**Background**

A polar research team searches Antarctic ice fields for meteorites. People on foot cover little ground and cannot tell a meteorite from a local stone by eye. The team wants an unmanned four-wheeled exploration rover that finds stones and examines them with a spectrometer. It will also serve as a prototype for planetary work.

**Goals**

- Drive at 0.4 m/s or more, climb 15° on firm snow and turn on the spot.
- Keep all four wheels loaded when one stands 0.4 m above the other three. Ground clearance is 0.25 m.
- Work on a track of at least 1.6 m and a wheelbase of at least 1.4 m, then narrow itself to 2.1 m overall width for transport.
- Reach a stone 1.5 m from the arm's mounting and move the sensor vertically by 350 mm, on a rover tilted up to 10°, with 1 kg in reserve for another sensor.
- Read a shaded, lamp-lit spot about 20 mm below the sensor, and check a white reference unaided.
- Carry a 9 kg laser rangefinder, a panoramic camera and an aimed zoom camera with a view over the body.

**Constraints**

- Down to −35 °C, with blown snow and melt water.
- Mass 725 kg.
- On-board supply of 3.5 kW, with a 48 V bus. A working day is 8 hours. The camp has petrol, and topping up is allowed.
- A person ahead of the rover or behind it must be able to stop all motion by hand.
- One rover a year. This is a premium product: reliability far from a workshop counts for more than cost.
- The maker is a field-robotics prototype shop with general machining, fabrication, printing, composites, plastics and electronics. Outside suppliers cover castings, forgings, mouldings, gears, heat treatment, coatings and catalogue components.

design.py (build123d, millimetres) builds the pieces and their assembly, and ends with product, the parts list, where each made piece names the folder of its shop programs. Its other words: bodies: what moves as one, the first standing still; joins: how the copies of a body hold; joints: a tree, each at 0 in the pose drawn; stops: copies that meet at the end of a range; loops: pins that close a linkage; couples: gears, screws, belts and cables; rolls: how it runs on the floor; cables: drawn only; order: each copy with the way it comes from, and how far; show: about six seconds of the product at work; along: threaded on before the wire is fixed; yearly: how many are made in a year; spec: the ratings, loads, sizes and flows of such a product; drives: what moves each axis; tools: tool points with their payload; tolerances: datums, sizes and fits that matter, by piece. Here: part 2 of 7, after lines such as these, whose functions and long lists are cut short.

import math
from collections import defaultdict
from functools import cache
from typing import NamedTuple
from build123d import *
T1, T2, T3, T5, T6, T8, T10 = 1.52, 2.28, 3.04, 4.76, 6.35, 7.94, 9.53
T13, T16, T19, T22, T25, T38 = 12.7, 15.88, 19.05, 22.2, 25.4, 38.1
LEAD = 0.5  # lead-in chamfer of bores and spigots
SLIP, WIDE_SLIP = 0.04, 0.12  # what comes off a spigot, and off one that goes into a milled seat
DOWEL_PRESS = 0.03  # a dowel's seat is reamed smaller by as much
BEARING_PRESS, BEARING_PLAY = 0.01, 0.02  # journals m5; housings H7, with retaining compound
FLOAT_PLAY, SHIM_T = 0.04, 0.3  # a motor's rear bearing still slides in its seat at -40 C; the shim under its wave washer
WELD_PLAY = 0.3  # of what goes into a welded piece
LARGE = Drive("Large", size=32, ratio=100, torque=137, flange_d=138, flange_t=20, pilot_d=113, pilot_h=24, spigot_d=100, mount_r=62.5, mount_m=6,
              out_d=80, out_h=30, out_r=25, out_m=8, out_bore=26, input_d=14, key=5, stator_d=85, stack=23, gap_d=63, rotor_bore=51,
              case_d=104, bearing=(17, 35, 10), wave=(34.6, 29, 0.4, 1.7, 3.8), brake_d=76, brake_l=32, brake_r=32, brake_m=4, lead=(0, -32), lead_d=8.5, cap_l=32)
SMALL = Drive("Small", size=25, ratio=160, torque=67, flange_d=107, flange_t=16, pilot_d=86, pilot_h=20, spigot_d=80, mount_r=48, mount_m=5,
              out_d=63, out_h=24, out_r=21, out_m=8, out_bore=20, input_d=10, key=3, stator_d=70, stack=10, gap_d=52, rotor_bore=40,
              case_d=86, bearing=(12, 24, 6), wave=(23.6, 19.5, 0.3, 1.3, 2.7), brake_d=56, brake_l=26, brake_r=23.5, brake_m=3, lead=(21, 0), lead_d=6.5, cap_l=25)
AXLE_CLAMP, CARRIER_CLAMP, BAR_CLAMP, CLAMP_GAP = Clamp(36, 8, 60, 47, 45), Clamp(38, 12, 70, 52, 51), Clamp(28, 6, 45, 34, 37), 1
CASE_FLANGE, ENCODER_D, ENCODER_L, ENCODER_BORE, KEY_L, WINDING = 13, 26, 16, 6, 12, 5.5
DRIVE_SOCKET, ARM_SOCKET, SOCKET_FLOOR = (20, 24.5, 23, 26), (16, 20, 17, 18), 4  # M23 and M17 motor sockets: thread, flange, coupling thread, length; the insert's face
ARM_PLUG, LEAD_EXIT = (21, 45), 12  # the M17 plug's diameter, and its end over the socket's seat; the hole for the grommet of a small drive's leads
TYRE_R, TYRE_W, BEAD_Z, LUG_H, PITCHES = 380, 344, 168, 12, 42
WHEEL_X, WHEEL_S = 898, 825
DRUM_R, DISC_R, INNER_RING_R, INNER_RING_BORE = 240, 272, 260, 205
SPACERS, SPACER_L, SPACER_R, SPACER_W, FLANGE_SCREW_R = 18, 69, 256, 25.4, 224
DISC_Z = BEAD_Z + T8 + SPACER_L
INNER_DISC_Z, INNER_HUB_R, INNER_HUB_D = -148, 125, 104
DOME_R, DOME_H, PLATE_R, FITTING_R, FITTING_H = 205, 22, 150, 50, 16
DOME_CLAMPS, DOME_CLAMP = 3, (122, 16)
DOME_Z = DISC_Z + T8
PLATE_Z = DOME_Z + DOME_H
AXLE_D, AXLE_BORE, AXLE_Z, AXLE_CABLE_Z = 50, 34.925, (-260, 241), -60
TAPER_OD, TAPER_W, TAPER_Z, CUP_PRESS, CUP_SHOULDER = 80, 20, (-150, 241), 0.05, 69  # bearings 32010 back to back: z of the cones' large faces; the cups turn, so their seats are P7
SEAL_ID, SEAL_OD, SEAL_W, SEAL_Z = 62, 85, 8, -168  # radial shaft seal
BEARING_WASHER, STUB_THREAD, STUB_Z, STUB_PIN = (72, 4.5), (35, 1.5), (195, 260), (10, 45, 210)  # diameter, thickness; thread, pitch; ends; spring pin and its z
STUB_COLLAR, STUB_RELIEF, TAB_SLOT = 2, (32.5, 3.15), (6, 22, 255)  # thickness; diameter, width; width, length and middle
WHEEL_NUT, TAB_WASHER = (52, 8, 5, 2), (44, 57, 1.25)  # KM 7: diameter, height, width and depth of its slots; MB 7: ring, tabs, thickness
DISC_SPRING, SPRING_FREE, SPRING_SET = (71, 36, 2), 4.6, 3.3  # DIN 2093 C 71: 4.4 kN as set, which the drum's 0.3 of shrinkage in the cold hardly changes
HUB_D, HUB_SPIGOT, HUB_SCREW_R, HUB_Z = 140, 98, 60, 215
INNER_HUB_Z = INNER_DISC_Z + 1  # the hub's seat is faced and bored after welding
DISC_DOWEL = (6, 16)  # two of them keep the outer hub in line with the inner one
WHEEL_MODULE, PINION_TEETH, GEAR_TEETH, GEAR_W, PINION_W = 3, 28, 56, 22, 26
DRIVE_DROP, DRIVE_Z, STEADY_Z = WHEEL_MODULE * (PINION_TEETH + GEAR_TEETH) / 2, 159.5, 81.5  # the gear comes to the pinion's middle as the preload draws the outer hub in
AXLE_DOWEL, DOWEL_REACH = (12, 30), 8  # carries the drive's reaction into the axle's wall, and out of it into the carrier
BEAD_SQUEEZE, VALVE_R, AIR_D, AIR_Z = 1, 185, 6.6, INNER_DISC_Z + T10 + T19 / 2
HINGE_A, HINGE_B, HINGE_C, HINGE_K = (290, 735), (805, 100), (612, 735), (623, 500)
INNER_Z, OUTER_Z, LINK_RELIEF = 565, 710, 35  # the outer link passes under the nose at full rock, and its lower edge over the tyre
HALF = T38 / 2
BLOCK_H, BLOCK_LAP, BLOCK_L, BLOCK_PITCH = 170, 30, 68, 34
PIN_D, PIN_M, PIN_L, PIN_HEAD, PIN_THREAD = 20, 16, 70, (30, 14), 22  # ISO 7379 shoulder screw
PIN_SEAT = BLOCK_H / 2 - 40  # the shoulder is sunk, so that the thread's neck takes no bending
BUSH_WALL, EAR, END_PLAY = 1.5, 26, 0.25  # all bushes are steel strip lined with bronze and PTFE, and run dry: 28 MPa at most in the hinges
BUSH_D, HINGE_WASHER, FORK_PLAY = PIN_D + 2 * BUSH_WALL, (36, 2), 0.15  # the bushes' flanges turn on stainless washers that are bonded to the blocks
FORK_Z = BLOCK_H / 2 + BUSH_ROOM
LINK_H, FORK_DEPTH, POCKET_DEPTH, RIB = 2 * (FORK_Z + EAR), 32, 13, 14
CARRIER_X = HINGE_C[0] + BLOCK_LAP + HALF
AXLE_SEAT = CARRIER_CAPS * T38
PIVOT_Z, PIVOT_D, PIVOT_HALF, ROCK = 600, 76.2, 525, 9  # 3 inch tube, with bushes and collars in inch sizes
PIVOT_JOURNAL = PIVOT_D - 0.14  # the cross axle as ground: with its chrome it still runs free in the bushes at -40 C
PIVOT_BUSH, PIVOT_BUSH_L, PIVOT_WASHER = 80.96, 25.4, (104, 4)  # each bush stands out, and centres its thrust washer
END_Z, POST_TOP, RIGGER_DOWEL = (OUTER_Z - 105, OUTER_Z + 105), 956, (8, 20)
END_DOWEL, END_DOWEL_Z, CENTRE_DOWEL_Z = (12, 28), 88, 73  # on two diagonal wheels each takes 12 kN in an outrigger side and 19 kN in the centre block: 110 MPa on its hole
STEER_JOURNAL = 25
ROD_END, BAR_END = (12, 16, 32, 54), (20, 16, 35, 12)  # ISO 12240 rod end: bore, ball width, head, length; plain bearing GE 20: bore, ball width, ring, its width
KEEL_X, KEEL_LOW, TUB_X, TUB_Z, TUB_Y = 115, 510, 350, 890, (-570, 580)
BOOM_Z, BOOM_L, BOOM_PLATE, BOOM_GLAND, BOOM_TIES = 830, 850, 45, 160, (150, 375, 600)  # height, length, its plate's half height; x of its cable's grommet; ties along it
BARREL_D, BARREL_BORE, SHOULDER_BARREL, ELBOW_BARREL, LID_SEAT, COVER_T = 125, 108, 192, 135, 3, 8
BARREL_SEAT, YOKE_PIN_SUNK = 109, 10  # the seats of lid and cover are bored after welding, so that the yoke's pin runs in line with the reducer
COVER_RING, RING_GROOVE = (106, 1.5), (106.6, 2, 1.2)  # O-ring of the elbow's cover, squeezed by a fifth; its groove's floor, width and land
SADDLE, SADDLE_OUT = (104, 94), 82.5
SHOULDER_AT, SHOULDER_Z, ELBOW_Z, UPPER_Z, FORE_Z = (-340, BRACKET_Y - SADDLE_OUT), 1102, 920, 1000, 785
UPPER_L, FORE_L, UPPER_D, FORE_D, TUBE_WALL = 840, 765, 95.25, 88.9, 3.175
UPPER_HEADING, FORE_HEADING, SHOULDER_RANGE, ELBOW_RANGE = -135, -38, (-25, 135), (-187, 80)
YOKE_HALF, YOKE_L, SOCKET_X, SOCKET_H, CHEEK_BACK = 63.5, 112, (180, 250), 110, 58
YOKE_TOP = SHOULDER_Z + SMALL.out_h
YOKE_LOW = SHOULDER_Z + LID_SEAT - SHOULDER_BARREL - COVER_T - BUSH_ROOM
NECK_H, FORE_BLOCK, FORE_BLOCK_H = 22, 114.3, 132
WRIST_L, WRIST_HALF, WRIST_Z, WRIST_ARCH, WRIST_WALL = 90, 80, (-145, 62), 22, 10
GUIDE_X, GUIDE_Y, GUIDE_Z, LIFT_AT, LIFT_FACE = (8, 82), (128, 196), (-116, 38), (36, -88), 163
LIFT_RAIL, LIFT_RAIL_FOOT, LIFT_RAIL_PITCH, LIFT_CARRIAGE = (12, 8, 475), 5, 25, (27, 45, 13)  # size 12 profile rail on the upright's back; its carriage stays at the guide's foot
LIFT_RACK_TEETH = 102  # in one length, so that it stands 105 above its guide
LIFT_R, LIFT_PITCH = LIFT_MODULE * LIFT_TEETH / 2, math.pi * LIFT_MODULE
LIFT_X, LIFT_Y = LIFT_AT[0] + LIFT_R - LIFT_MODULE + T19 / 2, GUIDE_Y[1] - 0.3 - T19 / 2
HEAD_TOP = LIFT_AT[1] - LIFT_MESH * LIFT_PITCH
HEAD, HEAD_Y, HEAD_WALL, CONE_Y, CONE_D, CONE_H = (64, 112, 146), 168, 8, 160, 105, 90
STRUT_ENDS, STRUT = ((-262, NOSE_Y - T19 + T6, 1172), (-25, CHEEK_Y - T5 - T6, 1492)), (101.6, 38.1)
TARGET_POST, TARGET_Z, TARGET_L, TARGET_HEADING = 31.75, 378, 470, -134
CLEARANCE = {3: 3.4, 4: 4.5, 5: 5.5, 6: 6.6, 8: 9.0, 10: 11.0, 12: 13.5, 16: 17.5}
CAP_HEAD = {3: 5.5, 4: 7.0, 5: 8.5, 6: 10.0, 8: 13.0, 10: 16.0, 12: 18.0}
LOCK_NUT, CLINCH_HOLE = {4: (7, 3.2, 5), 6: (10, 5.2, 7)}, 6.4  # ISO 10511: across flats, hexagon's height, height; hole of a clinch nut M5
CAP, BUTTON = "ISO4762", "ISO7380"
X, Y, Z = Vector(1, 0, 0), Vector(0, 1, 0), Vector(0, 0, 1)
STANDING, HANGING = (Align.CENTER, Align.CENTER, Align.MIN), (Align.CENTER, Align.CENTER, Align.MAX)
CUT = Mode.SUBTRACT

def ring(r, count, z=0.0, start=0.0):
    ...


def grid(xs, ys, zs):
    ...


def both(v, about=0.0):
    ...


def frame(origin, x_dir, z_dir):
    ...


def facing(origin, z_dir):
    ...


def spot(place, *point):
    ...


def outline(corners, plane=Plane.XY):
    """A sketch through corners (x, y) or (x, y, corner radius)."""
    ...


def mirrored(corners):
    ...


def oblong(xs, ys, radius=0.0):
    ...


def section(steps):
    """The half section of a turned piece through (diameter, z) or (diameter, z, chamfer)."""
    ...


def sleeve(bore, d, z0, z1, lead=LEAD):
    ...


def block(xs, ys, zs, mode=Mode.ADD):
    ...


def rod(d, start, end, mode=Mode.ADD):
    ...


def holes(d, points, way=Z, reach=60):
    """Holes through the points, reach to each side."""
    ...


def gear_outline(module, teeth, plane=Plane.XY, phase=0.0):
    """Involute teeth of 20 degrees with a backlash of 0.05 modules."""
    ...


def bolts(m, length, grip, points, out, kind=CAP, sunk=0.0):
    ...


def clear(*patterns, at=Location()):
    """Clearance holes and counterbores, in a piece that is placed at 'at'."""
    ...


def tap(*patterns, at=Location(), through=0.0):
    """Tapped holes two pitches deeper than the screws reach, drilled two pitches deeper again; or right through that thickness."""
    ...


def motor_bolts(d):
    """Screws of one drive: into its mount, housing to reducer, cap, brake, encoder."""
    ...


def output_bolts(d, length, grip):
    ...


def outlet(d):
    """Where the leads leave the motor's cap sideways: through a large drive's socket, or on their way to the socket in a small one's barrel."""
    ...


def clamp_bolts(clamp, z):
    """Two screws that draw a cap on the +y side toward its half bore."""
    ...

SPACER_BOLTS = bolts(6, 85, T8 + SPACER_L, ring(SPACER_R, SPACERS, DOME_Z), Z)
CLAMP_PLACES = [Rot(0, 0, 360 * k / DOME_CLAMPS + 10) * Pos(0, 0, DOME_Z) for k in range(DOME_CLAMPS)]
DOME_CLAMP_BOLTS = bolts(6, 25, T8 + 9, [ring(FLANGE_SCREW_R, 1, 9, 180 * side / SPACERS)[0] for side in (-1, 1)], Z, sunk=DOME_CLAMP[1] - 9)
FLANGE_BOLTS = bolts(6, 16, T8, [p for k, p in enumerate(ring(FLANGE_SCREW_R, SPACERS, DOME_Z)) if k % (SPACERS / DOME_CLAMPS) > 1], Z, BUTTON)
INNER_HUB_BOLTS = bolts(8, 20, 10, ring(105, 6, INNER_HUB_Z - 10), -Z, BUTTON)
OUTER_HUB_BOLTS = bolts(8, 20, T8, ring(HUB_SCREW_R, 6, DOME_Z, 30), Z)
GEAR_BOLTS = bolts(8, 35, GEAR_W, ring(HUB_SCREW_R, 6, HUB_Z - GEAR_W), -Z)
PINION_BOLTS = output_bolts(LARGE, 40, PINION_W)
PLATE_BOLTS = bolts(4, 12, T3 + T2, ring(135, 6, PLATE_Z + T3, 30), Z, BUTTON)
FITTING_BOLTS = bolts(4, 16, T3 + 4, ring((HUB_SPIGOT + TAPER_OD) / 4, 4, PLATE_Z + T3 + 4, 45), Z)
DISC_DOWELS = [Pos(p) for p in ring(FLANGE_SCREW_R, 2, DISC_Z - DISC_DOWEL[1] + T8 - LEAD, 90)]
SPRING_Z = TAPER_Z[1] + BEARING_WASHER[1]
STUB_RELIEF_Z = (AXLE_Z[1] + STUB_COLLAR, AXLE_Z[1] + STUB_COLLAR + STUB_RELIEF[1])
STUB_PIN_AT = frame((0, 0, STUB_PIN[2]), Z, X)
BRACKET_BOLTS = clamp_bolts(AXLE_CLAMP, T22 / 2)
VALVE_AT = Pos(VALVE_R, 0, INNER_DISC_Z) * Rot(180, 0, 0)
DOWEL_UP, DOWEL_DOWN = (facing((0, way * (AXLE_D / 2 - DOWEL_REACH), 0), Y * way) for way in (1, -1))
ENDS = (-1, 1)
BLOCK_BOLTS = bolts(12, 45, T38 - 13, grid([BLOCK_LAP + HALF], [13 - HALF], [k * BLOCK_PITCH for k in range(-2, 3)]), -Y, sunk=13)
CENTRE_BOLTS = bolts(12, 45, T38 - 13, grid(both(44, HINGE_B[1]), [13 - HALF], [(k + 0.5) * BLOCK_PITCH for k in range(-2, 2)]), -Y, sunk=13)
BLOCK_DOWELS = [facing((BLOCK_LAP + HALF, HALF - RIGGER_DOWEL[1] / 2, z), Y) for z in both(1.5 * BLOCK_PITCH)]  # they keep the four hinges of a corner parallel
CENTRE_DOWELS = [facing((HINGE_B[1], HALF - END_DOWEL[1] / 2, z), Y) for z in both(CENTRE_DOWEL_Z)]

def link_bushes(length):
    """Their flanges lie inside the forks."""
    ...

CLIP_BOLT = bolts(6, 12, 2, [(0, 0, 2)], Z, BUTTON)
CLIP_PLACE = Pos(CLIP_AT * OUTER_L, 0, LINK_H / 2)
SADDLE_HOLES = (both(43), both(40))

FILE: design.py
SHOULDER_BOLTS = bolts(6, 30, T19, grid([SADDLE_OUT + T19], *SADDLE_HOLES), X)
FLANGE_PLATE_BOLTS = bolts(6, 20, T10, grid([T10], *SADDLE_HOLES), X)
LID_BOLTS = bolts(4, 25, SMALL.pilot_h - LID_SEAT, ring((BARREL_D + BARREL_SEAT) / 4, 8, SMALL.pilot_h, 22.5), Z, BUTTON)
UPPER_AT = Pos(*SHOULDER_AT, 0) * Rot(0, 0, UPPER_HEADING)
YOKE_BOLTS = output_bolts(SMALL, 25, T16)
CHEEK_HOLES = [*[(x, z) for x in (72, 98) for z in (YOKE_TOP + T16 / 2, YOKE_LOW - T16 / 2)], *[(x, UPPER_Z + z) for x in (192, 215, 238) for z in (-30, 0, 30)]]
YOKE_CHEEK_BOLTS = [bolts(5, 14, T6, [(x, side * (YOKE_HALF + T6), z) for x, z in CHEEK_HOLES], Y * side) for side in ENDS]
ELBOW_DRIVE = UPPER_AT * Pos(UPPER_L, 0, ELBOW_Z) * Rot(0, 180, 0)
ELBOW_SADDLE = ELBOW_DRIVE * Pos(0, 0, ELBOW_Z - UPPER_Z)
# The sockets stand outside the barrels: under the shoulder's cover, where the yoke never comes, and in the elbow's far wall
SHOULDER_SOCKET = facing(ring(42, 1, LID_SEAT - SHOULDER_BARREL - COVER_T, 10)[0], -Z)
ELBOW_SOCKET = facing((2 - BARREL_D / 2, 0, outlet(SMALL).position.Z), -X)
RING_GROOVE_Z = tuple(LID_SEAT - ELBOW_BARREL + RING_GROOVE[2] + z for z in (0, RING_GROOVE[1]))
FORE_AT = UPPER_AT * Pos(UPPER_L, 0, 0) * Rot(0, 0, FORE_HEADING - UPPER_HEADING)
NECK_BOLTS = output_bolts(SMALL, 40, NECK_H + T10)
WRIST_AT = FORE_AT * Pos(FORE_L, 0, FORE_Z)
WRIST_FLANGE = Rot(0, 0, 180)
WRIST_COVER_BOLTS = bolts(4, 10, T3, [*grid([WRIST_L + T3], both(WRIST_HALF - WRIST_WALL / 2), (-108, -45, 24)), (WRIST_L + T3, 0, WRIST_Z[1] - WRIST_WALL / 2)], X, BUTTON)
GUIDE_BOLTS = bolts(6, 75, GUIDE_Y[0] - WRIST_HALF + WRIST_WALL, grid((30, 66), [WRIST_HALF - WRIST_WALL], (-28, 8)), -Y)
LIFT_PLACE = frame((LIFT_AT[0], LIFT_FACE, LIFT_AT[1]), X, Y)
LIFT_MOTOR_BOLTS = bolts(4, 14, 8, ring(17.5, 4, 8, 45), Z)
GUIDE_COVER_BOLTS = bolts(4, 30, T19, [(x, GUIDE_Y[1] + T19, z) for x, z in ((22, 20), (22, -50), (75.5, 15), (75.5, -56))], Y, BUTTON)
LIFT_RAIL_AT = frame((LIFT_X, LIFT_Y + T19 / 2, HEAD_TOP + LIFT_RAIL_FOOT + LIFT_RAIL[2] / 2), X, Y)
LIFT_RAIL_BOLTS = bolts(3, 8, 3.5, grid([0], [(k + 0.5) * LIFT_RAIL_PITCH for k in range(-9, 9)], [3.5]), Z, sunk=LIFT_RAIL[1] - 3.5)
LIFT_CARRIAGE_AT = frame((LIFT_X, LIFT_RAIL_AT.position.Y + LIFT_CARRIAGE[2], GUIDE_Z[0] + LIFT_CARRIAGE[1] / 2), X, Y)
LIFT_CARRIAGE_GRIP = GUIDE_Y[1] + T19 - LIFT_CARRIAGE_AT.position.Y
LIFT_CARRIAGE_BOLTS = bolts(3, 10, LIFT_CARRIAGE_GRIP, grid(both(10), both(10), [LIFT_CARRIAGE_GRIP]), Z, BUTTON)
WRIST_CAMERA_BOLTS = bolts(5, 16, 5, grid([GUIDE_X[1] + 5], (140, 162), [-50]), X)
LIFT_STOP = bolts(4, 8, 0, [(LIFT_X + 5, LIFT_Y - T19 / 2, HEAD_TOP + LIFT_RACK_TEETH * LIFT_PITCH - 8)], -Y)  # its head ends the down stroke
HEAD_SETBACK = 12
HEAD_AT = Pos(LIFT_X - HEAD_SETBACK, HEAD_Y, HEAD_TOP)
HEAD_FLOOR = HEAD_WALL - HEAD[2]
RACK_FOOT_BOLT = bolts(8, 20, HEAD_WALL, [(HEAD_SETBACK + 1.5, LIFT_Y - HEAD_Y, -HEAD_WALL)], -Z)
HEAD_COVER_BOLTS = bolts(4, 10, T2, grid([HEAD[0] / 2 + T2], (-34, 0, 34), (-HEAD_WALL / 2, HEAD_FLOOR - HEAD_WALL / 2)), X, BUTTON)
CONE_PLACE = Pos(4, CONE_Y - HEAD_Y, -HEAD[2])
CONE_BOLTS = bolts(4, 16, HEAD_WALL, ring(13, 3, HEAD_WALL), Z)
LAMP_LEAN, LAMP_AIM, LAMP_WINDOW = 41, 22, 55.5  # the beam meets the cone's axis 22 under the mouth, and passes its flank 55.5 before that
LAMP_PLACE, LAMP_BEAM = Pos(4, 34, -HEAD[2]), Pos(0, 0, -CONE_H - LAMP_AIM) * Rot(-LAMP_LEAN, 0, 0)
LIFT_WORK = LAMP_AIM - spot(WRIST_AT * HEAD_AT * CONE_PLACE, 0, 0, -CONE_H).Z  # where the lift reads level ice
LAMP_AXIS, HEAD_PORT = LAMP_PLACE.inverse() * CONE_PLACE * LAMP_BEAM, (4, -HEAD[1] / 2, -70)
LAMP_BOLT = bolts(6, 16, HEAD_WALL, [(0, 0, HEAD_WALL)], Z)
STRUT_WAY = Vector(STRUT_ENDS[1]) - Vector(STRUT_ENDS[0])
STRUT_AT = frame(STRUT_ENDS[0], STRUT_WAY, STRUT_WAY.cross(Z.cross(STRUT_WAY)))
STRUT_PLATES = [frame(STRUT_ENDS[0], X, -Y), frame(STRUT_ENDS[1], X, Y)]  # z runs toward what each is screwed to
STRUT_BOLTS = bolts(6, 16, T6, grid(both(76), (-26, -4), [0]), -Z)
STRUT_HEAD_BOLTS = STRUT_BOLTS._replace(length=20, grip=T6 + T5).moved(STRUT_PLATES[1])
STOP_AT, STOP_KNOB = STRUT_AT * Pos(130, STRUT[0] / 2, 0), (25, 33, 85)
STOP_BOLTS = bolts(3, 8, 4, grid(both(40), [4], [-4]), Y)
BOOM_AT = frame((0, TUB_Y[1] + T8, BOOM_Z), Y, Z)
TAIL_STOP_AT = BOOM_AT * Pos(BOOM_L - 53, TARGET_POST / 2, 0)
COMB, COMB_WALL, COMB_XS = (96, 50), 8, range(95, 550, 50)
COMB_PLACES = [STRUT_AT * Pos(x, 0, STRUT[1] / 2) for x in COMB_XS]
COMB_BOLT = bolts(3, 12, COMB_WALL, [(0, 0, COMB_WALL)], Z)


def cover_bolts(barrel):
    return bolts(4, 16, COVER_T, ring((BARREL_D + BARREL_SEAT) / 4, 4, LID_SEAT - barrel - COVER_T, 45), -Z, BUTTON)


# ---------------------------------------------------------------- Standard parts


def make_cap_screw(m, length):
    with BuildPart() as part:
        revolve(section([(0, m), (CAP_HEAD[m], m), (CAP_HEAD[m], 0), (m, 0), (m, -length), (0, -length)]), Axis.Z)
        extrude(outline([p[:2] for p in ring(0.46 * m, 6)], Plane.XY.offset(m)), -0.55 * m, mode=CUT)
    return part.part


def make_button_screw(m, length):
    with BuildPart() as part:
        revolve(section([(0, 0.55 * m), (0.9 * m, 0.55 * m), (1.75 * m, 0.1 * m), (1.75 * m, 0), (m, 0), (m, -length), (0, -length)]), Axis.Z)
        extrude(outline([p[:2] for p in ring(0.36 * m, 6)], Plane.XY.offset(0.55 * m)), -0.35 * m, mode=CUT)
    return part.part


def shoulder_screw(length):
    """ISO 7379; the shoulder seats on z = 0."""
    d, h = PIN_HEAD
    with BuildPart() as part:
        revolve(section([(0, length + h), (d, length + h, 1), (d, length), (PIN_D - SLIP, length), (PIN_D - SLIP, 0), (PIN_M, 0), (PIN_M, -PIN_THREAD), (0, -PIN_THREAD)]), Axis.Z)
        extrude(outline([p[:2] for p in ring(5.8, 6)], Plane.XY.offset(length + h)), -9, mode=CUT)
    return part.part


def make_hinge_pin():
    return shoulder_screw(PIN_L)


def make_yoke_pin():
    return shoulder_screw(20 + YOKE_PIN_SUNK)


def thin_nut(m, across, height):
    with BuildPart() as part:
        extrude(outline([p[:2] for p in ring(across / math.sqrt(3), 6)]), height)
        holes(m, [(0, 0, 0)])
    return part.part


def make_pushrod_nut():
    return thin_nut(12, 18, 6)


def lock_nut(m):
    across, hexagon, height = LOCK_NUT[m]
    with BuildPart() as part:
        add(thin_nut(m, across, hexagon))
        revolve(sleeve(m, 0.85 * across, hexagon, height, 0), Axis.Z)
    return part.part


def make_lock_nut_m4():
    return lock_nut(4)


def make_lock_nut_m6():
    return lock_nut(6)


def make_clinch_nut():
    with BuildPart() as part:
        revolve(section([(5, -0.9), (CLINCH_HOLE, -0.9), (CLINCH_HOLE, 0), (8.7, 0), (8.7, 2), (5, 2)]), Axis.Z)
    return part.part


def dowel(d, length):
    """ISO 8734, hardened."""
    with BuildPart() as part:
        revolve(section([(0, 0), (d, 0, LEAD), (d, length, LEAD), (0, length)]), Axis.Z)
    return part.part


def make_axle_dowel():
    return dowel(*AXLE_DOWEL)


def make_disc_dowel():
    return dowel(*DISC_DOWEL)


def make_outrigger_dowel():
    return dowel(*RIGGER_DOWEL)


def make_end_dowel():
    return dowel(*END_DOWEL)


def dowel_seats(size, places, at=Location(), beyond=0.0):
    """Reamed tight, in a piece that is placed at 'at'; beyond carries them on past the dowels' ends."""
    with Locations(*[at.inverse() * place for place in places]):
        Cylinder((size[0] - DOWEL_PRESS) / 2, size[1] + beyond, align=STANDING, mode=CUT)


def make_set_screw():
    with BuildPart() as part:
        Cylinder(5, 12, align=HANGING)
    return part.part


def rod_end_eye(size):
    """The ball turns about z; the thread points along x."""
    bore, width, head, length = size
    with BuildPart() as part:
        Cylinder(head / 2, 0.72 * width)
        rod(0.7 * width, (0, 0, 0), (head / 2 + 1, 0, 0))
        rod(bore, (head / 2 + 1, 0, 0), (length, 0, 0))
        Sphere(math.hypot(0.64 * bore, width / 2) + 0.04, mode=CUT)
    return part.part


def rod_end_ball(size):
    bore, width, _, _ = size
    with BuildPart() as part:
        Sphere(math.hypot(0.64 * bore, width / 2))
        Box(3 * bore, 3 * bore, width, mode=Mode.INTERSECT)
        holes(bore + 0.04, [(0, 0, 0)])
    return part.part


def make_pushrod_eye():
    return rod_end_eye(ROD_END)


def make_pushrod_ball():
    return rod_end_ball(ROD_END)


def make_post_ring():
    bore, width, d, ring_w = BAR_END
    with BuildPart() as part:
        Cylinder(d / 2, ring_w)
        Sphere(math.hypot(0.64 * bore, width / 2) + 0.04, mode=CUT)
    return part.part


def make_post_ball():
    return rod_end_ball(BAR_END)


def clamp_collar(bore, d, width):
    with BuildPart() as part:
        revolve(sleeve(bore, d, 0, width), Axis.Z)
        block((0, d), both(1), (0, width), CUT)
    return part.part


def make_pivot_collar():
    return clamp_collar(PIVOT_JOURNAL, 108, 22)


def parallel_key(width, length):
    """DIN 6885 A, lying along z with its top toward +x."""
    with BuildPart() as part:
        with BuildSketch(Plane.YZ):
            SlotOverall(length, width, rotation=90)
        extrude(amount=width / 2, both=True)
    return part.part


def keyseat(width, length, d, z):
    with BuildSketch(Plane.YZ.offset(d / 2 - 0.6 * width)) as sketch:
        with Locations((0, z)):
            SlotOverall(length, width, rotation=90)
    extrude(sketch.sketch, width, mode=CUT)


def keyway(width, d, zs):
    block((0, d / 2 + 0.4 * width + 0.2), both(width / 2), zs, CUT)


def panel_socket(thread, flange, coupling, length):
    """Keyed circular socket that is screwed into a wall under z = 0."""
    insert = coupling - 4
    with BuildPart() as part:
        revolve(section([(thread / 2, -5), (thread, -5), (thread, 0), (flange, 0), (flange, SOCKET_FLOOR), (coupling, SOCKET_FLOOR), (coupling, length), (insert, length),
                         (insert, SOCKET_FLOOR), (thread / 2, SOCKET_FLOOR)]), Axis.Z)
    return part.part


def make_socket():
    return panel_socket(12, 16, 13, 13)


def make_drive_socket():
    return panel_socket(*DRIVE_SOCKET)


def make_arm_socket():
    return panel_socket(*ARM_SOCKET)


def make_arm_plug():
    """As it sits on its socket, whose seat is z = 0."""
    (d, end), (_, _, coupling, mouth) = ARM_PLUG, ARM_SOCKET
    insert = coupling - 4.1
    with BuildPart() as part:
        revolve(section([(0, SOCKET_FLOOR + 1), (insert, SOCKET_FLOOR + 1, LEAD), (insert, mouth), (coupling, mouth), (coupling, 7), (d, 7, LEAD), (d, mouth + 5, LEAD), (d - 3, mouth + 5),
                         (d - 3, end - 7, 1), (d - 7, end - 7), (d - 7, end, 1), (0, end)]), Axis.Z)
    return part.part


def socket_seat(size, place, wall, spot_faced=False):
    with Locations(place):
        Cylinder(size[0] / 2, wall, align=HANGING, mode=CUT)
        if spot_faced:
            Cylinder(12.5, 5, align=STANDING, mode=CUT)


def flanged_bush(bore, length):
    """ISO 3547: the flange seats on z = 0 and counts in the length. The strip's joint, at -y, is kept out of the loaded side."""
    d, flange, lead = bore + 2 * BUSH_WALL, bore + 10, 0.6
    with BuildPart() as bush:
        with Locations((0, 0, BUSH_WALL - length)):
            Cylinder(d / 2, length, align=STANDING)
        chamfer(bush.edges().filter_by(GeomType.CIRCLE).sort_by(Axis.Z)[0], lead, lead * math.tan(math.radians(20)), reference=bush.faces().filter_by(GeomType.CYLINDER)[0])
        Cylinder(flange / 2, BUSH_WALL, align=STANDING)
        Cylinder(bore / 2, 3 * length, mode=CUT)
        fillet(bush.edges().filter_by(GeomType.CIRCLE).group_by(Axis.Z)[-1].sort_by(SortBy.RADIUS)[0], 0.9 * BUSH_WALL)
        with Locations((0, -flange / 2, 0)):
            Box(0.1 + 0.008 * d, flange, 3 * length, mode=CUT)
    return bush.part


def bush_seats(d, places):
    """Bores through an ear or a plate, chamfered to clear the flange's bend."""
    with Locations(*places):
        Cylinder(d / 2, EAR + 1, align=HANGING, mode=CUT)
        Cone(d / 2, d / 2 + BUSH_WALL, BUSH_WALL, align=HANGING, mode=CUT)


def make_hinge_bush():
    return flanged_bush(PIN_D, 21.5)


def make_yoke_bush():
    return flanged_bush(PIN_D, 16.5)


def make_steering_bush():
    return flanged_bush(STEER_JOURNAL, 16.5)


def make_hinge_washer():
    with BuildPart() as part:
        revolve(sleeve(PIN_D + 0.2, HINGE_WASHER[0], 0, HINGE_WASHER[1], 0.3), Axis.Z)
    return part.part


def make_pivot_bush():
    """As pressed in along +z."""
    foot = 0.4 - PIVOT_WASHER[1]
    with BuildPart() as part:
        revolve(sleeve(PIVOT_D, PIVOT_BUSH, foot, foot + PIVOT_BUSH_L), Axis.Z)
    return part.part


def make_pivot_washer():
    with BuildPart() as part:
        revolve(sleeve(round(PIVOT_BUSH + 0.6, 1), PIVOT_WASHER[0], -PIVOT_WASHER[1], 0), Axis.Z)
    return part.part


def clamp_cap(bore, clamp, width):
    with BuildPart() as part:
        extrude(outline(mirrored([(clamp.half, CLAMP_GAP), (clamp.half, clamp.top, 2)])), width / 2, both=True)
        holes(bore, [(0, 0, 0)])
        clear(clamp_bolts(clamp, 0))
    return part.part


# ---------------------------------------------------------------- Drives of two sizes


def reducer_case(d):
    """Circular spline and the outer race of the crossed roller bearing."""
    teeth_d, low = 2.54 * d.size, -d.flange_t - 4
    mount, hold, *_ = motor_bolts(d)
    with BuildPart() as part:
        revolve(section([(teeth_d + 0.4, low), (d.spigot_d, low, LEAD), (d.spigot_d, -d.flange_t), (d.flange_d, -d.flange_t), (d.flange_d, 0), (d.pilot_d - SLIP, 0),
                         (d.pilot_d - SLIP, d.pilot_h, LEAD), (d.out_d + 0.2, d.pilot_h), (d.out_d + 0.2, 18), (d.out_d + 8.2, 14), (d.out_d + 0.2, 10), (teeth_d + 4, 8),
                         (teeth_d + 4, low + 16), (teeth_d + 0.4, low + 16)]), Axis.Z)
        clear(mount)
        tap(hold)
    return part.part

def reducer_cup(d):
    """Flexspline cup on the output flange."""
    teeth_d, low = 2.54 * d.size, -d.flange_t - 2
    with BuildPart() as part:
        revolve(section([(0, 8), (teeth_d - 1.6, 7), (teeth_d - 1.6, low), (teeth_d, low), (teeth_d, 8), (d.out_d, 9), (d.out_d, 10), (d.out_d + 8, 14), (d.out_d, 18),
                         (d.out_d, d.out_h), (d.out_bore, d.out_h), (d.out_bore, d.out_h - 6), (0, d.out_h - 6)]), Axis.Z)
        tap(output_bolts(d, 14 if d is LARGE else 10, 0))
    return part.part


def wave_generator(d):
    low, cam_d = -d.flange_t - 2, 2.54 * d.size - 1.8
    with BuildPart() as part:
        revolve(section([(d.input_d, low, LEAD), (cam_d, low), (cam_d, low + 11), (2 * d.input_d, low + 11), (2 * d.input_d, low + 16), (d.input_d, low + 16)]), Axis.Z)
        keyway(d.key, d.input_d, (low, low + 16))
    return part.part


def motor_housing(d):
    face, bearing, top, _, end, *_ = d.levels
    outer, width = d.bearing[1] + BEARING_PLAY, d.bearing[2]
    mount, hold, cap, *_ = motor_bolts(d)
    with BuildPart() as part:
        revolve(section([(d.spigot_d + SLIP, face, LEAD), (d.flange_d, face, LEAD), (d.flange_d, face - CASE_FLANGE, LEAD), (d.case_d, face - CASE_FLANGE), (d.case_d, end, LEAD),
                         (d.stator_d + SLIP, end, LEAD), (d.stator_d + SLIP, top), (d.stator_d - 4, top), (d.stator_d - 4, bearing - width), (outer, bearing - width, LEAD),
                         (outer, bearing), (outer - 4, bearing), (outer - 4, face - 5), (d.spigot_d + SLIP, face - 5)]), Axis.Z)
        clear(mount, hold)
        tap(cap)
    return part.part


def stator(d):
    _, _, top, bottom, *_ = d.levels
    coil = d.stator_d - 6
    with BuildPart() as part:
        revolve(section([(d.gap_d, top), (d.gap_d + 2, top + WINDING), (coil, top + WINDING), (coil, top), (d.stator_d, top), (d.stator_d, bottom), (coil, bottom),
                         (coil, bottom - WINDING), (d.gap_d + 2, bottom - WINDING), (d.gap_d, bottom)]), Axis.Z)
    return part.part


def rotor(d):
    _, _, top, bottom, *_ = d.levels
    with BuildPart() as part:
        revolve(sleeve(d.rotor_bore, d.gap_d - 1.2, bottom, top, 0), Axis.Z)
    return part.part


def key_levels(d):
    """Middles of the keys in the wave generator and in the brake's hub."""
    return 6 - d.flange_t, d.levels[5] - 9


def journals(d):
    """The rotor shaft's two bearing seats: diameter, z of the shoulder and of the lead-in."""
    face, bearing, *_, brake, _, _ = d.levels
    bore, _, width = d.bearing
    return [(bore + BEARING_PRESS, bearing - width, face - 2.3), (bore + BEARING_PRESS, d.rear_levels[2] + width, brake - 0.7)]


def rotor_shaft(d):
    face, bearing, top, bottom, _, brake, encoder, _ = d.levels
    bore, width = d.bearing[0] + BEARING_PRESS, d.bearing[2]
    end, tip, seat, rear = d.input_d - 0.03, ENCODER_BORE - 0.03, d.rotor_bore - SLIP, d.rear_levels[2] + width
    with BuildPart() as part:
        revolve(section([(0, face + 14), (end, face + 14, LEAD), (end, face - 2), (bore, face - 2, 0.3), (bore, bearing - width), (bore + 3, bearing - width), (bore + 3, top + 2),
                         (d.rotor_bore + 4, top + 2), (d.rotor_bore + 4, top), (seat, top), (seat, bottom, LEAD), (bore + 3, bottom), (bore + 3, rear), (bore, rear), (bore, brake - 1, 0.3),
                         (end, brake - 1), (end, brake - 18, LEAD), (tip, brake - 18), (tip, encoder - 11, LEAD), (0, encoder - 11)]), Axis.Z)
        for z in key_levels(d):
            keyseat(d.key, KEY_L, d.input_d, z)
    return part.part


def bearing_ring(size, outer):
    bore, d, width = size
    third = (d - bore) / 3
    with BuildPart() as part:
        revolve(sleeve(bore + third + 0.2, d, 0, width, 0) if outer else sleeve(bore, bore + third, 0, width, 0), Axis.Z)
    return part.part


def wave_washer(d):
    """Three waves, as fitted; they preload both bearings and take up 0.25 of tolerance and shrinkage either way."""
    outer, bore, sheet, high, _ = d.wave
    crest = lambda r: Edge.make_spline([(x, y, (high - sheet) * math.cos(1.5 * math.atan2(y, x)) ** 2) for x, y, _ in ring(r, 36)], periodic=True)
    with BuildPart() as part:
        extrude(Face.make_surface_from_curves(crest(bore / 2), crest(outer / 2)), sheet, dir=Z)
    return part.part


def bearing_shim(d):
    with BuildPart() as part:
        revolve(sleeve(d.wave[1] - 1, d.wave[0], 0, SHIM_T, 0), Axis.Z)
    return part.part


def end_shield(d):
    *_, end, brake, _, _ = d.levels
    outer, hole, floor = d.bearing[1] + FLOAT_PLAY, d.wave[1] - 1, d.rear_levels[0]
    _, _, cap, brake_bolts, _ = motor_bolts(d)
    with BuildPart() as part:
        revolve(section([(outer, end + 3, LEAD), (d.stator_d, end + 3, LEAD), (d.stator_d, end), (d.case_d, end, LEAD), (d.case_d, brake + 2, LEAD), (d.brake_d + 3 - SLIP, brake + 2),
                         (d.brake_d + 3 - SLIP, brake, LEAD), (hole, brake), (hole, floor), (outer, floor)]), Axis.Z)
        clear(cap)
        tap(brake_bolts, through=15)
        holes(d.lead_d, [(*d.lead, end)])
    return part.part


def brake_disc_d(d):
    return 2 * math.hypot(*d.lead) - d.lead_d - 4


def brake_body(d):
    *_, brake, encoder, _ = d.levels
    _, _, _, brake_bolts, encoder_bolts = motor_bolts(d)
    room, hub = brake_disc_d(d), d.input_d + 8
    with BuildPart() as part:
        revolve(section([(hub + 1, brake), (d.brake_d, brake), (d.brake_d, encoder), (8, encoder), (8, brake - 18.5), (hub + 1, brake - 18.5), (hub + 1, brake - 9.1),
                         (room + 1, brake - 9.1), (room + 1, brake - 3.9), (hub + 1, brake - 3.9)]), Axis.Z)
        clear(brake_bolts)
        tap(encoder_bolts)
        holes(d.lead_d, [(*d.lead, encoder)])
    return part.part


def brake_disc(d):
    brake, hub = d.levels[5], d.input_d + 8
    with BuildPart() as part:
        revolve(section([(d.input_d, brake - 1), (hub, brake - 1), (hub, brake - 4), (brake_disc_d(d), brake - 4), (brake_disc_d(d), brake - 9), (hub, brake - 9),
                         (hub, brake - 17), (d.input_d, brake - 17)]), Axis.Z)
        keyway(d.key, d.input_d, (brake, brake - 18))
    return part.part


def make_encoder_case():
    with BuildPart() as part:
        revolve(section([(8, 0), (ENCODER_D, 0), (ENCODER_D, -ENCODER_L), (0, -ENCODER_L), (0, -12), (14, -12), (14, -2), (8, -2)]), Axis.Z)
        holes(CLEARANCE[3], ring(9.5, 2, 0, 90))
    return part.part


def make_encoder_hub():
    with BuildPart() as part:
        revolve(sleeve(ENCODER_BORE, 13.8, -11, -2.5, 0), Axis.Z)
    return part.part


def motor_cap(d):
    *_, brake, encoder, end = d.levels
    room = [(d.brake_d - 4, end + 5), (d.brake_d - 4, encoder - 1), (d.brake_d + 3, encoder - 1)] if d is LARGE else [(d.brake_d + 3, end + 5)]
    with BuildPart() as part:
        revolve(section([(d.brake_d + 3, brake + 2, LEAD), (d.case_d, brake + 2, LEAD), (d.case_d, brake - 3, LEAD), (d.brake_d + 8, brake - 3), (d.brake_d + 8, end, 1), (0, end),
                         (0, end + 5), *room]), Axis.Z)
        clear(motor_bolts(d)[2])
        if d is LARGE:
            socket_seat(DRIVE_SOCKET, outlet(d), 10, spot_faced=True)
        else:
            holes(LEAD_EXIT, [outlet(d).position], X, reach=5)
    return part.part


def make_large_reducer_case():
    return reducer_case(LARGE)


def make_large_reducer_cup():
    return reducer_cup(LARGE)


def make_large_wave_generator():
    return wave_generator(LARGE)


def make_large_motor_housing():
    return motor_housing(LARGE)


def make_large_stator():
    return stator(LARGE)


def make_large_rotor():
    return rotor(LARGE)


def make_large_rotor_shaft():
    return rotor_shaft(LARGE)


def make_large_end_shield():
    return end_shield(LARGE)


def make_large_brake_body():
    return brake_body(LARGE)


def make_large_brake_disc():
    return brake_disc(LARGE)


def make_large_motor_cap():
    return motor_cap(LARGE)


def make_large_key():
    return parallel_key(LARGE.key, KEY_L)


def make_large_inner_ring():
    return bearing_ring(LARGE.bearing, False)


def make_large_outer_ring():
    return bearing_ring(LARGE.bearing, True)


def make_large_wave_washer():
    return wave_washer(LARGE)


def make_large_shim():
    return bearing_shim(LARGE)


def make_small_reducer_case():
    return reducer_case(SMALL)


def make_small_reducer_cup():
    return reducer_cup(SMALL)


def make_small_wave_generator():
    return wave_generator(SMALL)


def make_small_motor_housing():
    return motor_housing(SMALL)


def make_small_stator():
    return stator(SMALL)


def make_small_rotor():
    return rotor(SMALL)


def make_small_rotor_shaft():
    return rotor_shaft(SMALL)


def make_small_end_shield():
    return end_shield(SMALL)


def make_small_brake_body():
    return brake_body(SMALL)


def make_small_brake_disc():
    return brake_disc(SMALL)


def make_small_motor_cap():
    return motor_cap(SMALL)


def make_small_key():
    return parallel_key(SMALL.key, KEY_L)


def make_small_inner_ring():
    return bearing_ring(SMALL.bearing, False)


def make_small_outer_ring():
    return bearing_ring(SMALL.bearing, True)


def make_small_wave_washer():
    return wave_washer(SMALL)


def make_small_shim():
    return bearing_shim(SMALL)


# ---------------------------------------------------------------- Wheel


def make_tyre():
    """Studded tubeless flotation tyre with a herringbone tread; its beads seal on the drum, and 0.5 bar presses them against the bead rings."""
    crown, half = TYRE_R - LUG_H - 1, TYRE_W / 2
    skin = [(DRUM_R - BEAD_SQUEEZE, BEAD_Z), (DISC_R + 4, BEAD_Z), (DISC_R + 14, half - 2), (313, 149), (337, 120), (354, 83), (364, 42), (crown, 0)]
    lining = [(DRUM_R - BEAD_SQUEEZE, BEAD_Z - 16), (280, half - 15), (305, 140), (327, 113), (343, 79), (352, 41), (crown - 12, 0)]
    step = 360 / PITCHES
    with BuildPart() as part:
        with BuildSketch(Plane.XZ):
            with BuildLine():
                for side in ENDS:
                    Polyline([(r, side * z) for r, z in (lining[0], *skin[:3])])
                for line in (skin[2:], lining):
                    Spline([*line, *[(r, -z) for r, z in line[-2::-1]]])
            make_face()
        revolve(axis=Axis.Z)
        # Rows of lugs: radius and z on the carcass, lean of the surface, length, width, slant, stagger, studded
        rows = [(367, 16, 3, 48, 18, 44, 0.0, False), (362.5, 50, 10, 48, 18, -44, 0.45, True), (354, 83, 19, 48, 18, 44, 0.0, False),
                (340, 115, 31, 42, 24, -25, 0.4, True), (315, 147, 47, 46, 20, 22, 0.9, False)]
        lugs = []
        for r, z, lean, length, width, slant, stagger, studded in rows:
            height = LUG_H if lean < 45 else LUG_H / 2
            with BuildPart(mode=Mode.PRIVATE) as lug:
                block(both(width / 2), both(length / 2), (-6, height))
                if studded:
                    Cylinder(3.5, height + 1.5, align=STANDING)
            for flip in (0, 180):
                seat = Rot(flip, 0, 0) * Pos(r, 0, z) * Rot(0, 90 - lean, 0) * Rot(0, 0, 90 + slant)
                lugs += [Rot(0, 0, 270 + step * (k + stagger + flip / 360)) * seat * lug.part for k in range(PITCHES)]
        add(lugs, clean=False)
    return part.part


def make_drum():
    """Rolled, with one welded seam that is dressed flush."""
    with BuildPart() as part:
        revolve(sleeve(2 * (DRUM_R - T3), 2 * DRUM_R, -BEAD_Z, DISC_Z, 0), Axis.Z)
        holes(AIR_D, [(DRUM_R, 0, AIR_Z)], X, reach=10)
    return part.part


def make_air_block():
    """Seal-welded to the inner disc and the drum; it leads the air from the valve into the tyre"""
    seat = INNER_DISC_Z + T10
    with BuildPart() as part:
        extrude(outline(oblong((VALVE_R - 14, DRUM_R), both(14), 2), Plane.XY.offset(seat)), T19)
        Cylinder(DRUM_R - T3 - WELD_PLAY / 2, 2 * BEAD_Z, mode=Mode.INTERSECT)
        rod(9, (VALVE_R, 0, seat), (VALVE_R, 0, AIR_Z + 4.5), CUT)
        rod(AIR_D, (DRUM_R, 0, AIR_Z), (VALVE_R, 0, AIR_Z), CUT)
    return part.part


def make_tyre_valve():
    """Screw-in valve with its sealing ring and cap."""
    with BuildPart() as part:
        revolve(section([(3, -9), (8, -9), (8, 0), (12, 0), (12, 6), (7.7, 6), (7.7, 18), (10, 18), (10, 28, 1), (0, 28), (0, 12), (3, 12)]), Axis.Z)
    return part.part


def flat_ring(bore, d, z, thickness):
    with BuildSketch(Plane.XY.offset(z)) as sketch:
        Circle(d / 2)
        Circle(bore / 2, mode=CUT)
    extrude(sketch.sketch, thickness)


def make_inner_bead_ring():
    with BuildPart() as part:
        flat_ring(2 * INNER_RING_BORE, 2 * INNER_RING_R, -BEAD_Z - T8, T8)
    return part.part


def make_inner_disc():
    with BuildPart() as part:
        flat_ring(INNER_HUB_D, 2 * (DRUM_R - T3) - WELD_PLAY, INNER_DISC_Z, T10)
        rod(2 * INNER_HUB_R + 2, (0, 0, INNER_DISC_Z), (0, 0, INNER_HUB_Z), CUT)
        tap(INNER_HUB_BOLTS, through=T10)
        holes(8, [VALVE_AT.position])
    return part.part


def make_drum_flange():
    with BuildPart() as part:
        flat_ring(2 * FLANGE_SCREW_R - 24, 2 * (DRUM_R - T3) - 0.3, DISC_Z - T10, T10)
        tap(FLANGE_BOLTS, DOME_CLAMP_BOLTS.moved(*CLAMP_PLACES), through=T10)
        holes(DISC_DOWEL[0] - DOWEL_PRESS, [place.position for place in DISC_DOWELS])
    return part.part


def make_outer_bead_ring():
    with BuildPart() as part:
        flat_ring(2 * DRUM_R + 1, 2 * DISC_R, BEAD_Z, T8)
        tap(SPACER_BOLTS, through=T8)
    return part.part


def make_bead_spacer():
    with BuildPart() as part:
        block(both(SPACER_W / 2), both(SPACER_W / 2), (0, SPACER_L))
        block(both(SPACER_W / 2 - TUBE_WALL), both(SPACER_W / 2 - TUBE_WALL), (0, SPACER_L), CUT)
    return part.part


def make_outer_disc():
    with BuildPart() as part:
        flat_ring(HUB_SPIGOT, 2 * DISC_R, DISC_Z, T8)
        holes(DISC_DOWEL[0] + DOWEL_PRESS, [place.position for place in DISC_DOWELS])
        clear(SPACER_BOLTS, FLANGE_BOLTS, DOME_CLAMP_BOLTS.moved(*CLAMP_PLACES), OUTER_HUB_BOLTS)
    return part.part


def make_inner_hub():
    seat, face, cup, spigot = INNER_HUB_Z, INNER_HUB_Z - 10, TAPER_Z[0] + TAPER_W, INNER_HUB_D - WIDE_SLIP
    with BuildPart() as part:
        revolve(section([(SEAL_OD, SEAL_Z - 2, LEAD), (INNER_HUB_D, SEAL_Z - 2, 2), (INNER_HUB_D, face), (2 * INNER_HUB_R, face, 2), (2 * INNER_HUB_R, seat), (spigot, seat), (spigot, cup + 6, 1),
                         (CUP_SHOULDER, cup + 6, 1), (CUP_SHOULDER, cup), (TAPER_OD - CUP_PRESS, cup), (TAPER_OD - CUP_PRESS, cup - 18), (TAPER_OD + 1, cup - 19),
                         (TAPER_OD + 1, SEAL_Z + SEAL_W), (SEAL_OD, SEAL_Z + SEAL_W)]), Axis.Z)
        clear(INNER_HUB_BOLTS)
    return part.part


def make_outer_hub():
    """Open toward the hub fitting, so that the bearings are set on the finished wheel."""
    low, cup, spigot = HUB_Z - GEAR_W + 1, TAPER_Z[1] - TAPER_W, HUB_SPIGOT - SLIP
    with BuildPart() as part:
        revolve(section([(CUP_SHOULDER, low, 1), (spigot, low, 1), (spigot, HUB_Z), (HUB_D, HUB_Z, 1), (HUB_D, DISC_Z, 1), (spigot, DISC_Z), (spigot, PLATE_Z, LEAD), (TAPER_OD + LEAD, PLATE_Z, LEAD),
                         (TAPER_OD + LEAD, cup + 19), (TAPER_OD - CUP_PRESS, cup + 18), (TAPER_OD - CUP_PRESS, cup), (CUP_SHOULDER, cup)]), Axis.Z)
        tap(GEAR_BOLTS, OUTER_HUB_BOLTS, FITTING_BOLTS)
    return part.part


def make_wheel_gear():
    with BuildPart() as part:
        extrude(gear_outline(WHEEL_MODULE, GEAR_TEETH, Plane.XY.offset(HUB_Z - GEAR_W)), GEAR_W)
        holes(HUB_SPIGOT, [(0, 0, HUB_Z)])
        clear(GEAR_BOLTS)
    return part.part


def make_wheel_pinion():
    z, pilot = LARGE.out_h, LARGE.out_bore - SLIP
    with BuildPart() as part:
        extrude(gear_outline(WHEEL_MODULE, PINION_TEETH, Plane.XY.offset(z), 180 / PINION_TEETH), PINION_W)
        revolve(section([(0, z), (pilot, z), (pilot, z - 4, LEAD), (0, z - 4)]), Axis.Z)
        clear(PINION_BOLTS)
    return part.part


DOME_INSIDE, DOME_BORE = [(0, DOME_H - T2), (PLATE_R + 22, DOME_H - T2, 16), (DOME_R - T2, 0)], 244


def make_hub_dome():
    """Spun; its rim stands on the outer disc."""
    (_, top), (knee, _, radius), (rim, _) = DOME_INSIDE
    slope = math.atan2(top, rim - knee)
    bore, lean = DOME_BORE / 2, (T2 * math.sin(slope), T2 * math.cos(slope))
    with BuildPart() as part:
        revolve(outline([(bore, top), (knee, top, radius), (rim, 0), (rim + lean[0], lean[1]), (knee + T2 * math.tan(slope / 2), DOME_H, radius + T2), (bore, DOME_H)], Plane.XZ), Axis.Z)
        clear(PLATE_BOLTS, at=Pos(0, 0, DOME_Z))
    return part.part


def make_dome_clamp():
    """Its lip holds the dome's rim down."""
    (_, top), (knee, *_), (rim, _) = DOME_INSIDE
    slope, tip, length, height = math.atan2(top, rim - knee), DOME_R - 10, *DOME_CLAMP
    lip = (rim - tip) * math.tan(slope) + T2 / math.cos(slope)
    with BuildPart() as part:
        extrude(outline([(DOME_R + 3, 0), (DOME_R + 26, 0), (DOME_R + 26, height), (tip, height), (tip, lip), (DOME_R + 3, lip)], Plane.XZ), length / 2, both=True)
        clear(DOME_CLAMP_BOLTS)
    return part.part


def make_hub_plate():
    with BuildPart() as part:
        flat_ring(44, 2 * PLATE_R, PLATE_Z, T3)
        clear(PLATE_BOLTS, FITTING_BOLTS)
    return part.part


def make_hub_fitting():
    z = PLATE_Z + T3
    with BuildPart() as part:
        revolve(section([(0, z), (2 * FITTING_R, z), (2 * FITTING_R, z + 4, 1), (56, z + 4), (56, z + FITTING_H, 2), (28, z + FITTING_H, 1), (28, z + 6), (0, z + 6)]), Axis.Z)
        clear(FITTING_BOLTS)
    return part.part


def make_axle():
    with BuildPart() as part:
        revolve(sleeve(AXLE_BORE, AXLE_D - SLIP, *AXLE_Z, 0), Axis.Z)
        holes(STUB_PIN[0], [STUB_PIN_AT.position], X)
        rod(22, (0, 0, AXLE_CABLE_Z), (0, -AXLE_D, AXLE_CABLE_Z), CUT)
        for way, z in ((1, CARRIER_X - WHEEL_X), (-1, DRIVE_Z + T22 / 2)):
            rod(AXLE_DOWEL[0] + 0.1, (0, 0, z), (0, way * AXLE_D, z), CUT)
    return part.part


def make_axle_sleeve():
    """Stands between the carrier and the inner cone; the seal runs on it."""
    with BuildPart() as part:
        revolve(sleeve(AXLE_D, SEAL_ID, CARRIER_X - HALF + AXLE_SEAT - WHEEL_X, TAPER_Z[0]), Axis.Z)
    return part.part


def make_bearing_washer():
    with BuildPart() as part:
        revolve(sleeve(AXLE_D + 0.1, BEARING_WASHER[0], TAPER_Z[1], SPRING_Z, 0.3), Axis.Z)
    return part.part


def make_disc_spring():
    d, bore, thickness = DISC_SPRING
    with BuildPart() as part:
        revolve(section([(d, 0), (d, thickness), (bore + 0.1, SPRING_SET), (bore + 0.1, SPRING_SET - thickness)]), Axis.Z)
    return part.part


def make_axle_stub():
    """Pinned into the axle's bore, it carries the wheel nut."""
    (thread, _), shank, collar, (low, high) = STUB_THREAD, AXLE_BORE - 0.225, AXLE_D - 0.2, STUB_RELIEF_Z
    with BuildPart() as part:
        revolve(section([(0, STUB_Z[0]), (shank, STUB_Z[0], 1), (shank, AXLE_Z[1]), (collar, AXLE_Z[1]), (collar, low, 0.3), (STUB_RELIEF[0], low), (STUB_RELIEF[0], high),
                         (thread, high), (thread, STUB_Z[1], 1), (0, STUB_Z[1])]), Axis.Z)
        holes(STUB_PIN[0], [STUB_PIN_AT.position], X)
        keyseat(*TAB_SLOT[:2], thread, TAB_SLOT[2])
    return part.part


def make_stub_pin():
    """ISO 8752, as fitted; its slot lies in the line of the pull."""
    d, length, _ = STUB_PIN
    with BuildPart() as part:
        revolve(section([(d - 4, -length / 2), (d, -length / 2, 1), (d, length / 2, 1), (d - 4, length / 2)]), Axis.Z)
        block((0, d), both(0.6), both(length), CUT)
    return part.part


def make_tab_washer():
    """Its inner tab lies in the stub's slot, and one outer tab is bent up into a slot of the nut."""
    (d, tabs, thickness), (nut, _, slot, depth) = TAB_WASHER, WHEEL_NUT
    with BuildPart() as part:
        flat_ring(STUB_THREAD[0] + 0.1, d, 0, thickness)
        block((STUB_RELIEF[0] - STUB_THREAD[0] / 2, d / 2 - 1), both(TAB_SLOT[0] / 2 - 0.1), (0, thickness))
        with Locations(*[Rot(0, 0, 360 * k / 13) for k in range(1, 13)]):
            block((d / 2 - 1, tabs / 2), both(slot / 2 - 0.2), (0, thickness))
        floor = nut / 2 - depth + 0.1
        extrude(outline([(d / 2 - 1, 0), (floor + thickness, 0), (floor + thickness, 5), (floor, 5), (floor, thickness), (d / 2 - 1, thickness)], Plane.XZ), slot / 2 - 0.2, both=True)
    return part.part


def make_wheel_nut():
    """Run on by hand until the spring is seated, then on by a turn and two thirds, of which the wheel's discs take nearly half, and locked by the tab washer."""
    d, height, slot, depth = WHEEL_NUT
    with BuildPart() as part:
        revolve(sleeve(STUB_THREAD[0], d, 0, height), Axis.Z)
        with PolarLocations(d / 2, 4):
            Box(2 * depth, slot, height, align=STANDING, mode=CUT)
    return part.part


def make_axle_socket():
    """Sealed bulkhead socket in the axle's inner end."""
    with BuildPart() as part:
        revolve(section([(16, 15), (AXLE_BORE - 0.1, 15), (AXLE_BORE - 0.1, 0), (46, 0), (46, -5), (35, -5), (35, -24), (28, -24), (28, -5), (16, -5)]), Axis.Z)
    return part.part


def make_taper_cone():
    """Its large face, on z = 0, bears on the axle's sleeve or on the washer."""
    with BuildPart() as part:
        revolve(section([(AXLE_D, 0), (74, 0), (74, 4), (67, TAPER_W - 1), (AXLE_D, TAPER_W - 1)]), Axis.Z)
    return part.part


def make_taper_cup():
    with BuildPart() as part:
        revolve(section([(74.1, 4), (TAPER_OD, 4), (TAPER_OD, TAPER_W), (67.1, TAPER_W), (67.1, TAPER_W - 1)]), Axis.Z)
    return part.part


def make_axle_seal():
    with BuildPart() as part:
        revolve(section([(SEAL_ID, 3), (SEAL_ID + 10, 0), (SEAL_OD, 0), (SEAL_OD, SEAL_W), (SEAL_OD - 4, SEAL_W), (SEAL_OD - 4, 2), (SEAL_ID + 11, 2), (SEAL_ID, 6)]), Axis.Z)
    return part.part


def drive_bracket(bore):
    half, ring_r = AXLE_CLAMP.half, LARGE.flange_d / 2 + 4
    with BuildPart() as part:
        extrude(outline(mirrored([(half, -CLAMP_GAP), (ring_r - 3, 20 - DRIVE_DROP)])), T22)
        rod(2 * ring_r, (0, -DRIVE_DROP, 0), (0, -DRIVE_DROP, T22))
        holes(AXLE_D - SLIP, [(0, 0, 0)])
        holes(bore, [(0, -DRIVE_DROP, 0)])
        tap(BRACKET_BOLTS)
        if bore == LARGE.pilot_d:
            tap(motor_bolts(LARGE)[0].moved(Pos(0, -DRIVE_DROP, 0)))
            dowel_seats(AXLE_DOWEL, [Pos(0, 0, T22 / 2) * DOWEL_DOWN])
    return part.part


def make_reducer_bracket():
    return drive_bracket(LARGE.pilot_d)


def make_motor_bracket():
    return drive_bracket(LARGE.case_d + 0.2)


def make_bracket_cap():
    return clamp_cap(AXLE_D - SLIP, AXLE_CLAMP, T22)


# ---------------------------------------------------------------- Links and carriers


def pin_seats(x):
    for end in ENDS:
        rod(PIN_D, (x, 0, end * BLOCK_H / 2), (x, 0, end * PIN_SEAT), CUT)
        tap(bolts(PIN_M, PIN_THREAD, 0, [(x, 0, end * PIN_SEAT)], Z * end))


def make_hinge_block():
    with BuildPart() as part:
        block((-HALF, BLOCK_L), both(HALF), both(BLOCK_H / 2))
        clear(BLOCK_BOLTS)
        holes(RIGGER_DOWEL[0], [place.position for place in BLOCK_DOWELS], Y)
        pin_seats(0)
    return part.part


def make_centre_block():
    """Carries both outer links of a side, whose moments largely cancel in it."""
    middle = HINGE_B[1]
    with BuildPart() as part:
        block(both(middle + HALF, middle), both(HALF), both(BLOCK_H / 2))
        extrude(outline(oblong(both(28, middle), both(BLOCK_H / 2 - 25), 9), Plane.XZ), T38, both=True, mode=CUT)
        clear(CENTRE_BOLTS)
        holes(END_DOWEL[0], [place.position for place in CENTRE_DOWELS], Y)
        for x in both(middle, middle):
            pin_seats(x)
    return part.part


def swing_link(length, crossed):
    """Hinges at x = 0 and x = length; both faces are pocketed, leaving one or two diagonal ribs."""
    relief = 0 if crossed else LINK_RELIEF
    xs, zs = (FORK_DEPTH + 18, length - FORK_DEPTH - (18 if crossed else 48)), (20 + relief - LINK_H / 2, LINK_H / 2 - 20)
    slope = math.degrees(math.atan2(zs[1] - zs[0], xs[1] - xs[0]))
    with BuildPart() as part:
        block((-HALF, length + HALF), both(HALF), both(LINK_H / 2))
        for fork in ((-2 * T38, FORK_DEPTH), (length - FORK_DEPTH, length + 2 * T38)):
            extrude(outline(oblong(fork, both(FORK_Z), 9), Plane.XZ), T38, both=True, mode=CUT)
        with BuildSketch(Plane.XZ.offset(HALF), Plane.XZ.offset(POCKET_DEPTH - HALF)) as pockets:
            with Locations((sum(xs) / 2, sum(zs) / 2)):
                Rectangle(xs[1] - xs[0], zs[1] - zs[0])
                for angle in (slope, -slope)[: 1 + crossed]:
                    Rectangle(2 * length, RIB, rotation=angle, mode=CUT)
            fillet(pockets.vertices(), 9)
        extrude(amount=-POCKET_DEPTH, mode=CUT)
        bush_seats(BUSH_D, link_bushes(length))
        if not crossed:
            low, ends = -LINK_H / 2, (FORK_DEPTH + 8, length - FORK_DEPTH - 8)
            extrude(outline([(ends[0], low), (ends[0] + relief, low + relief, 20), (ends[1] - relief, low + relief, 20), (ends[1], low)], Plane.XZ), T38, both=True, mode=CUT)
            holes(22, [(length - FORK_DEPTH - 25, 0, 72)], Y)
            tap(CLIP_BOLT.moved(CLIP_PLACE))
    return part.part
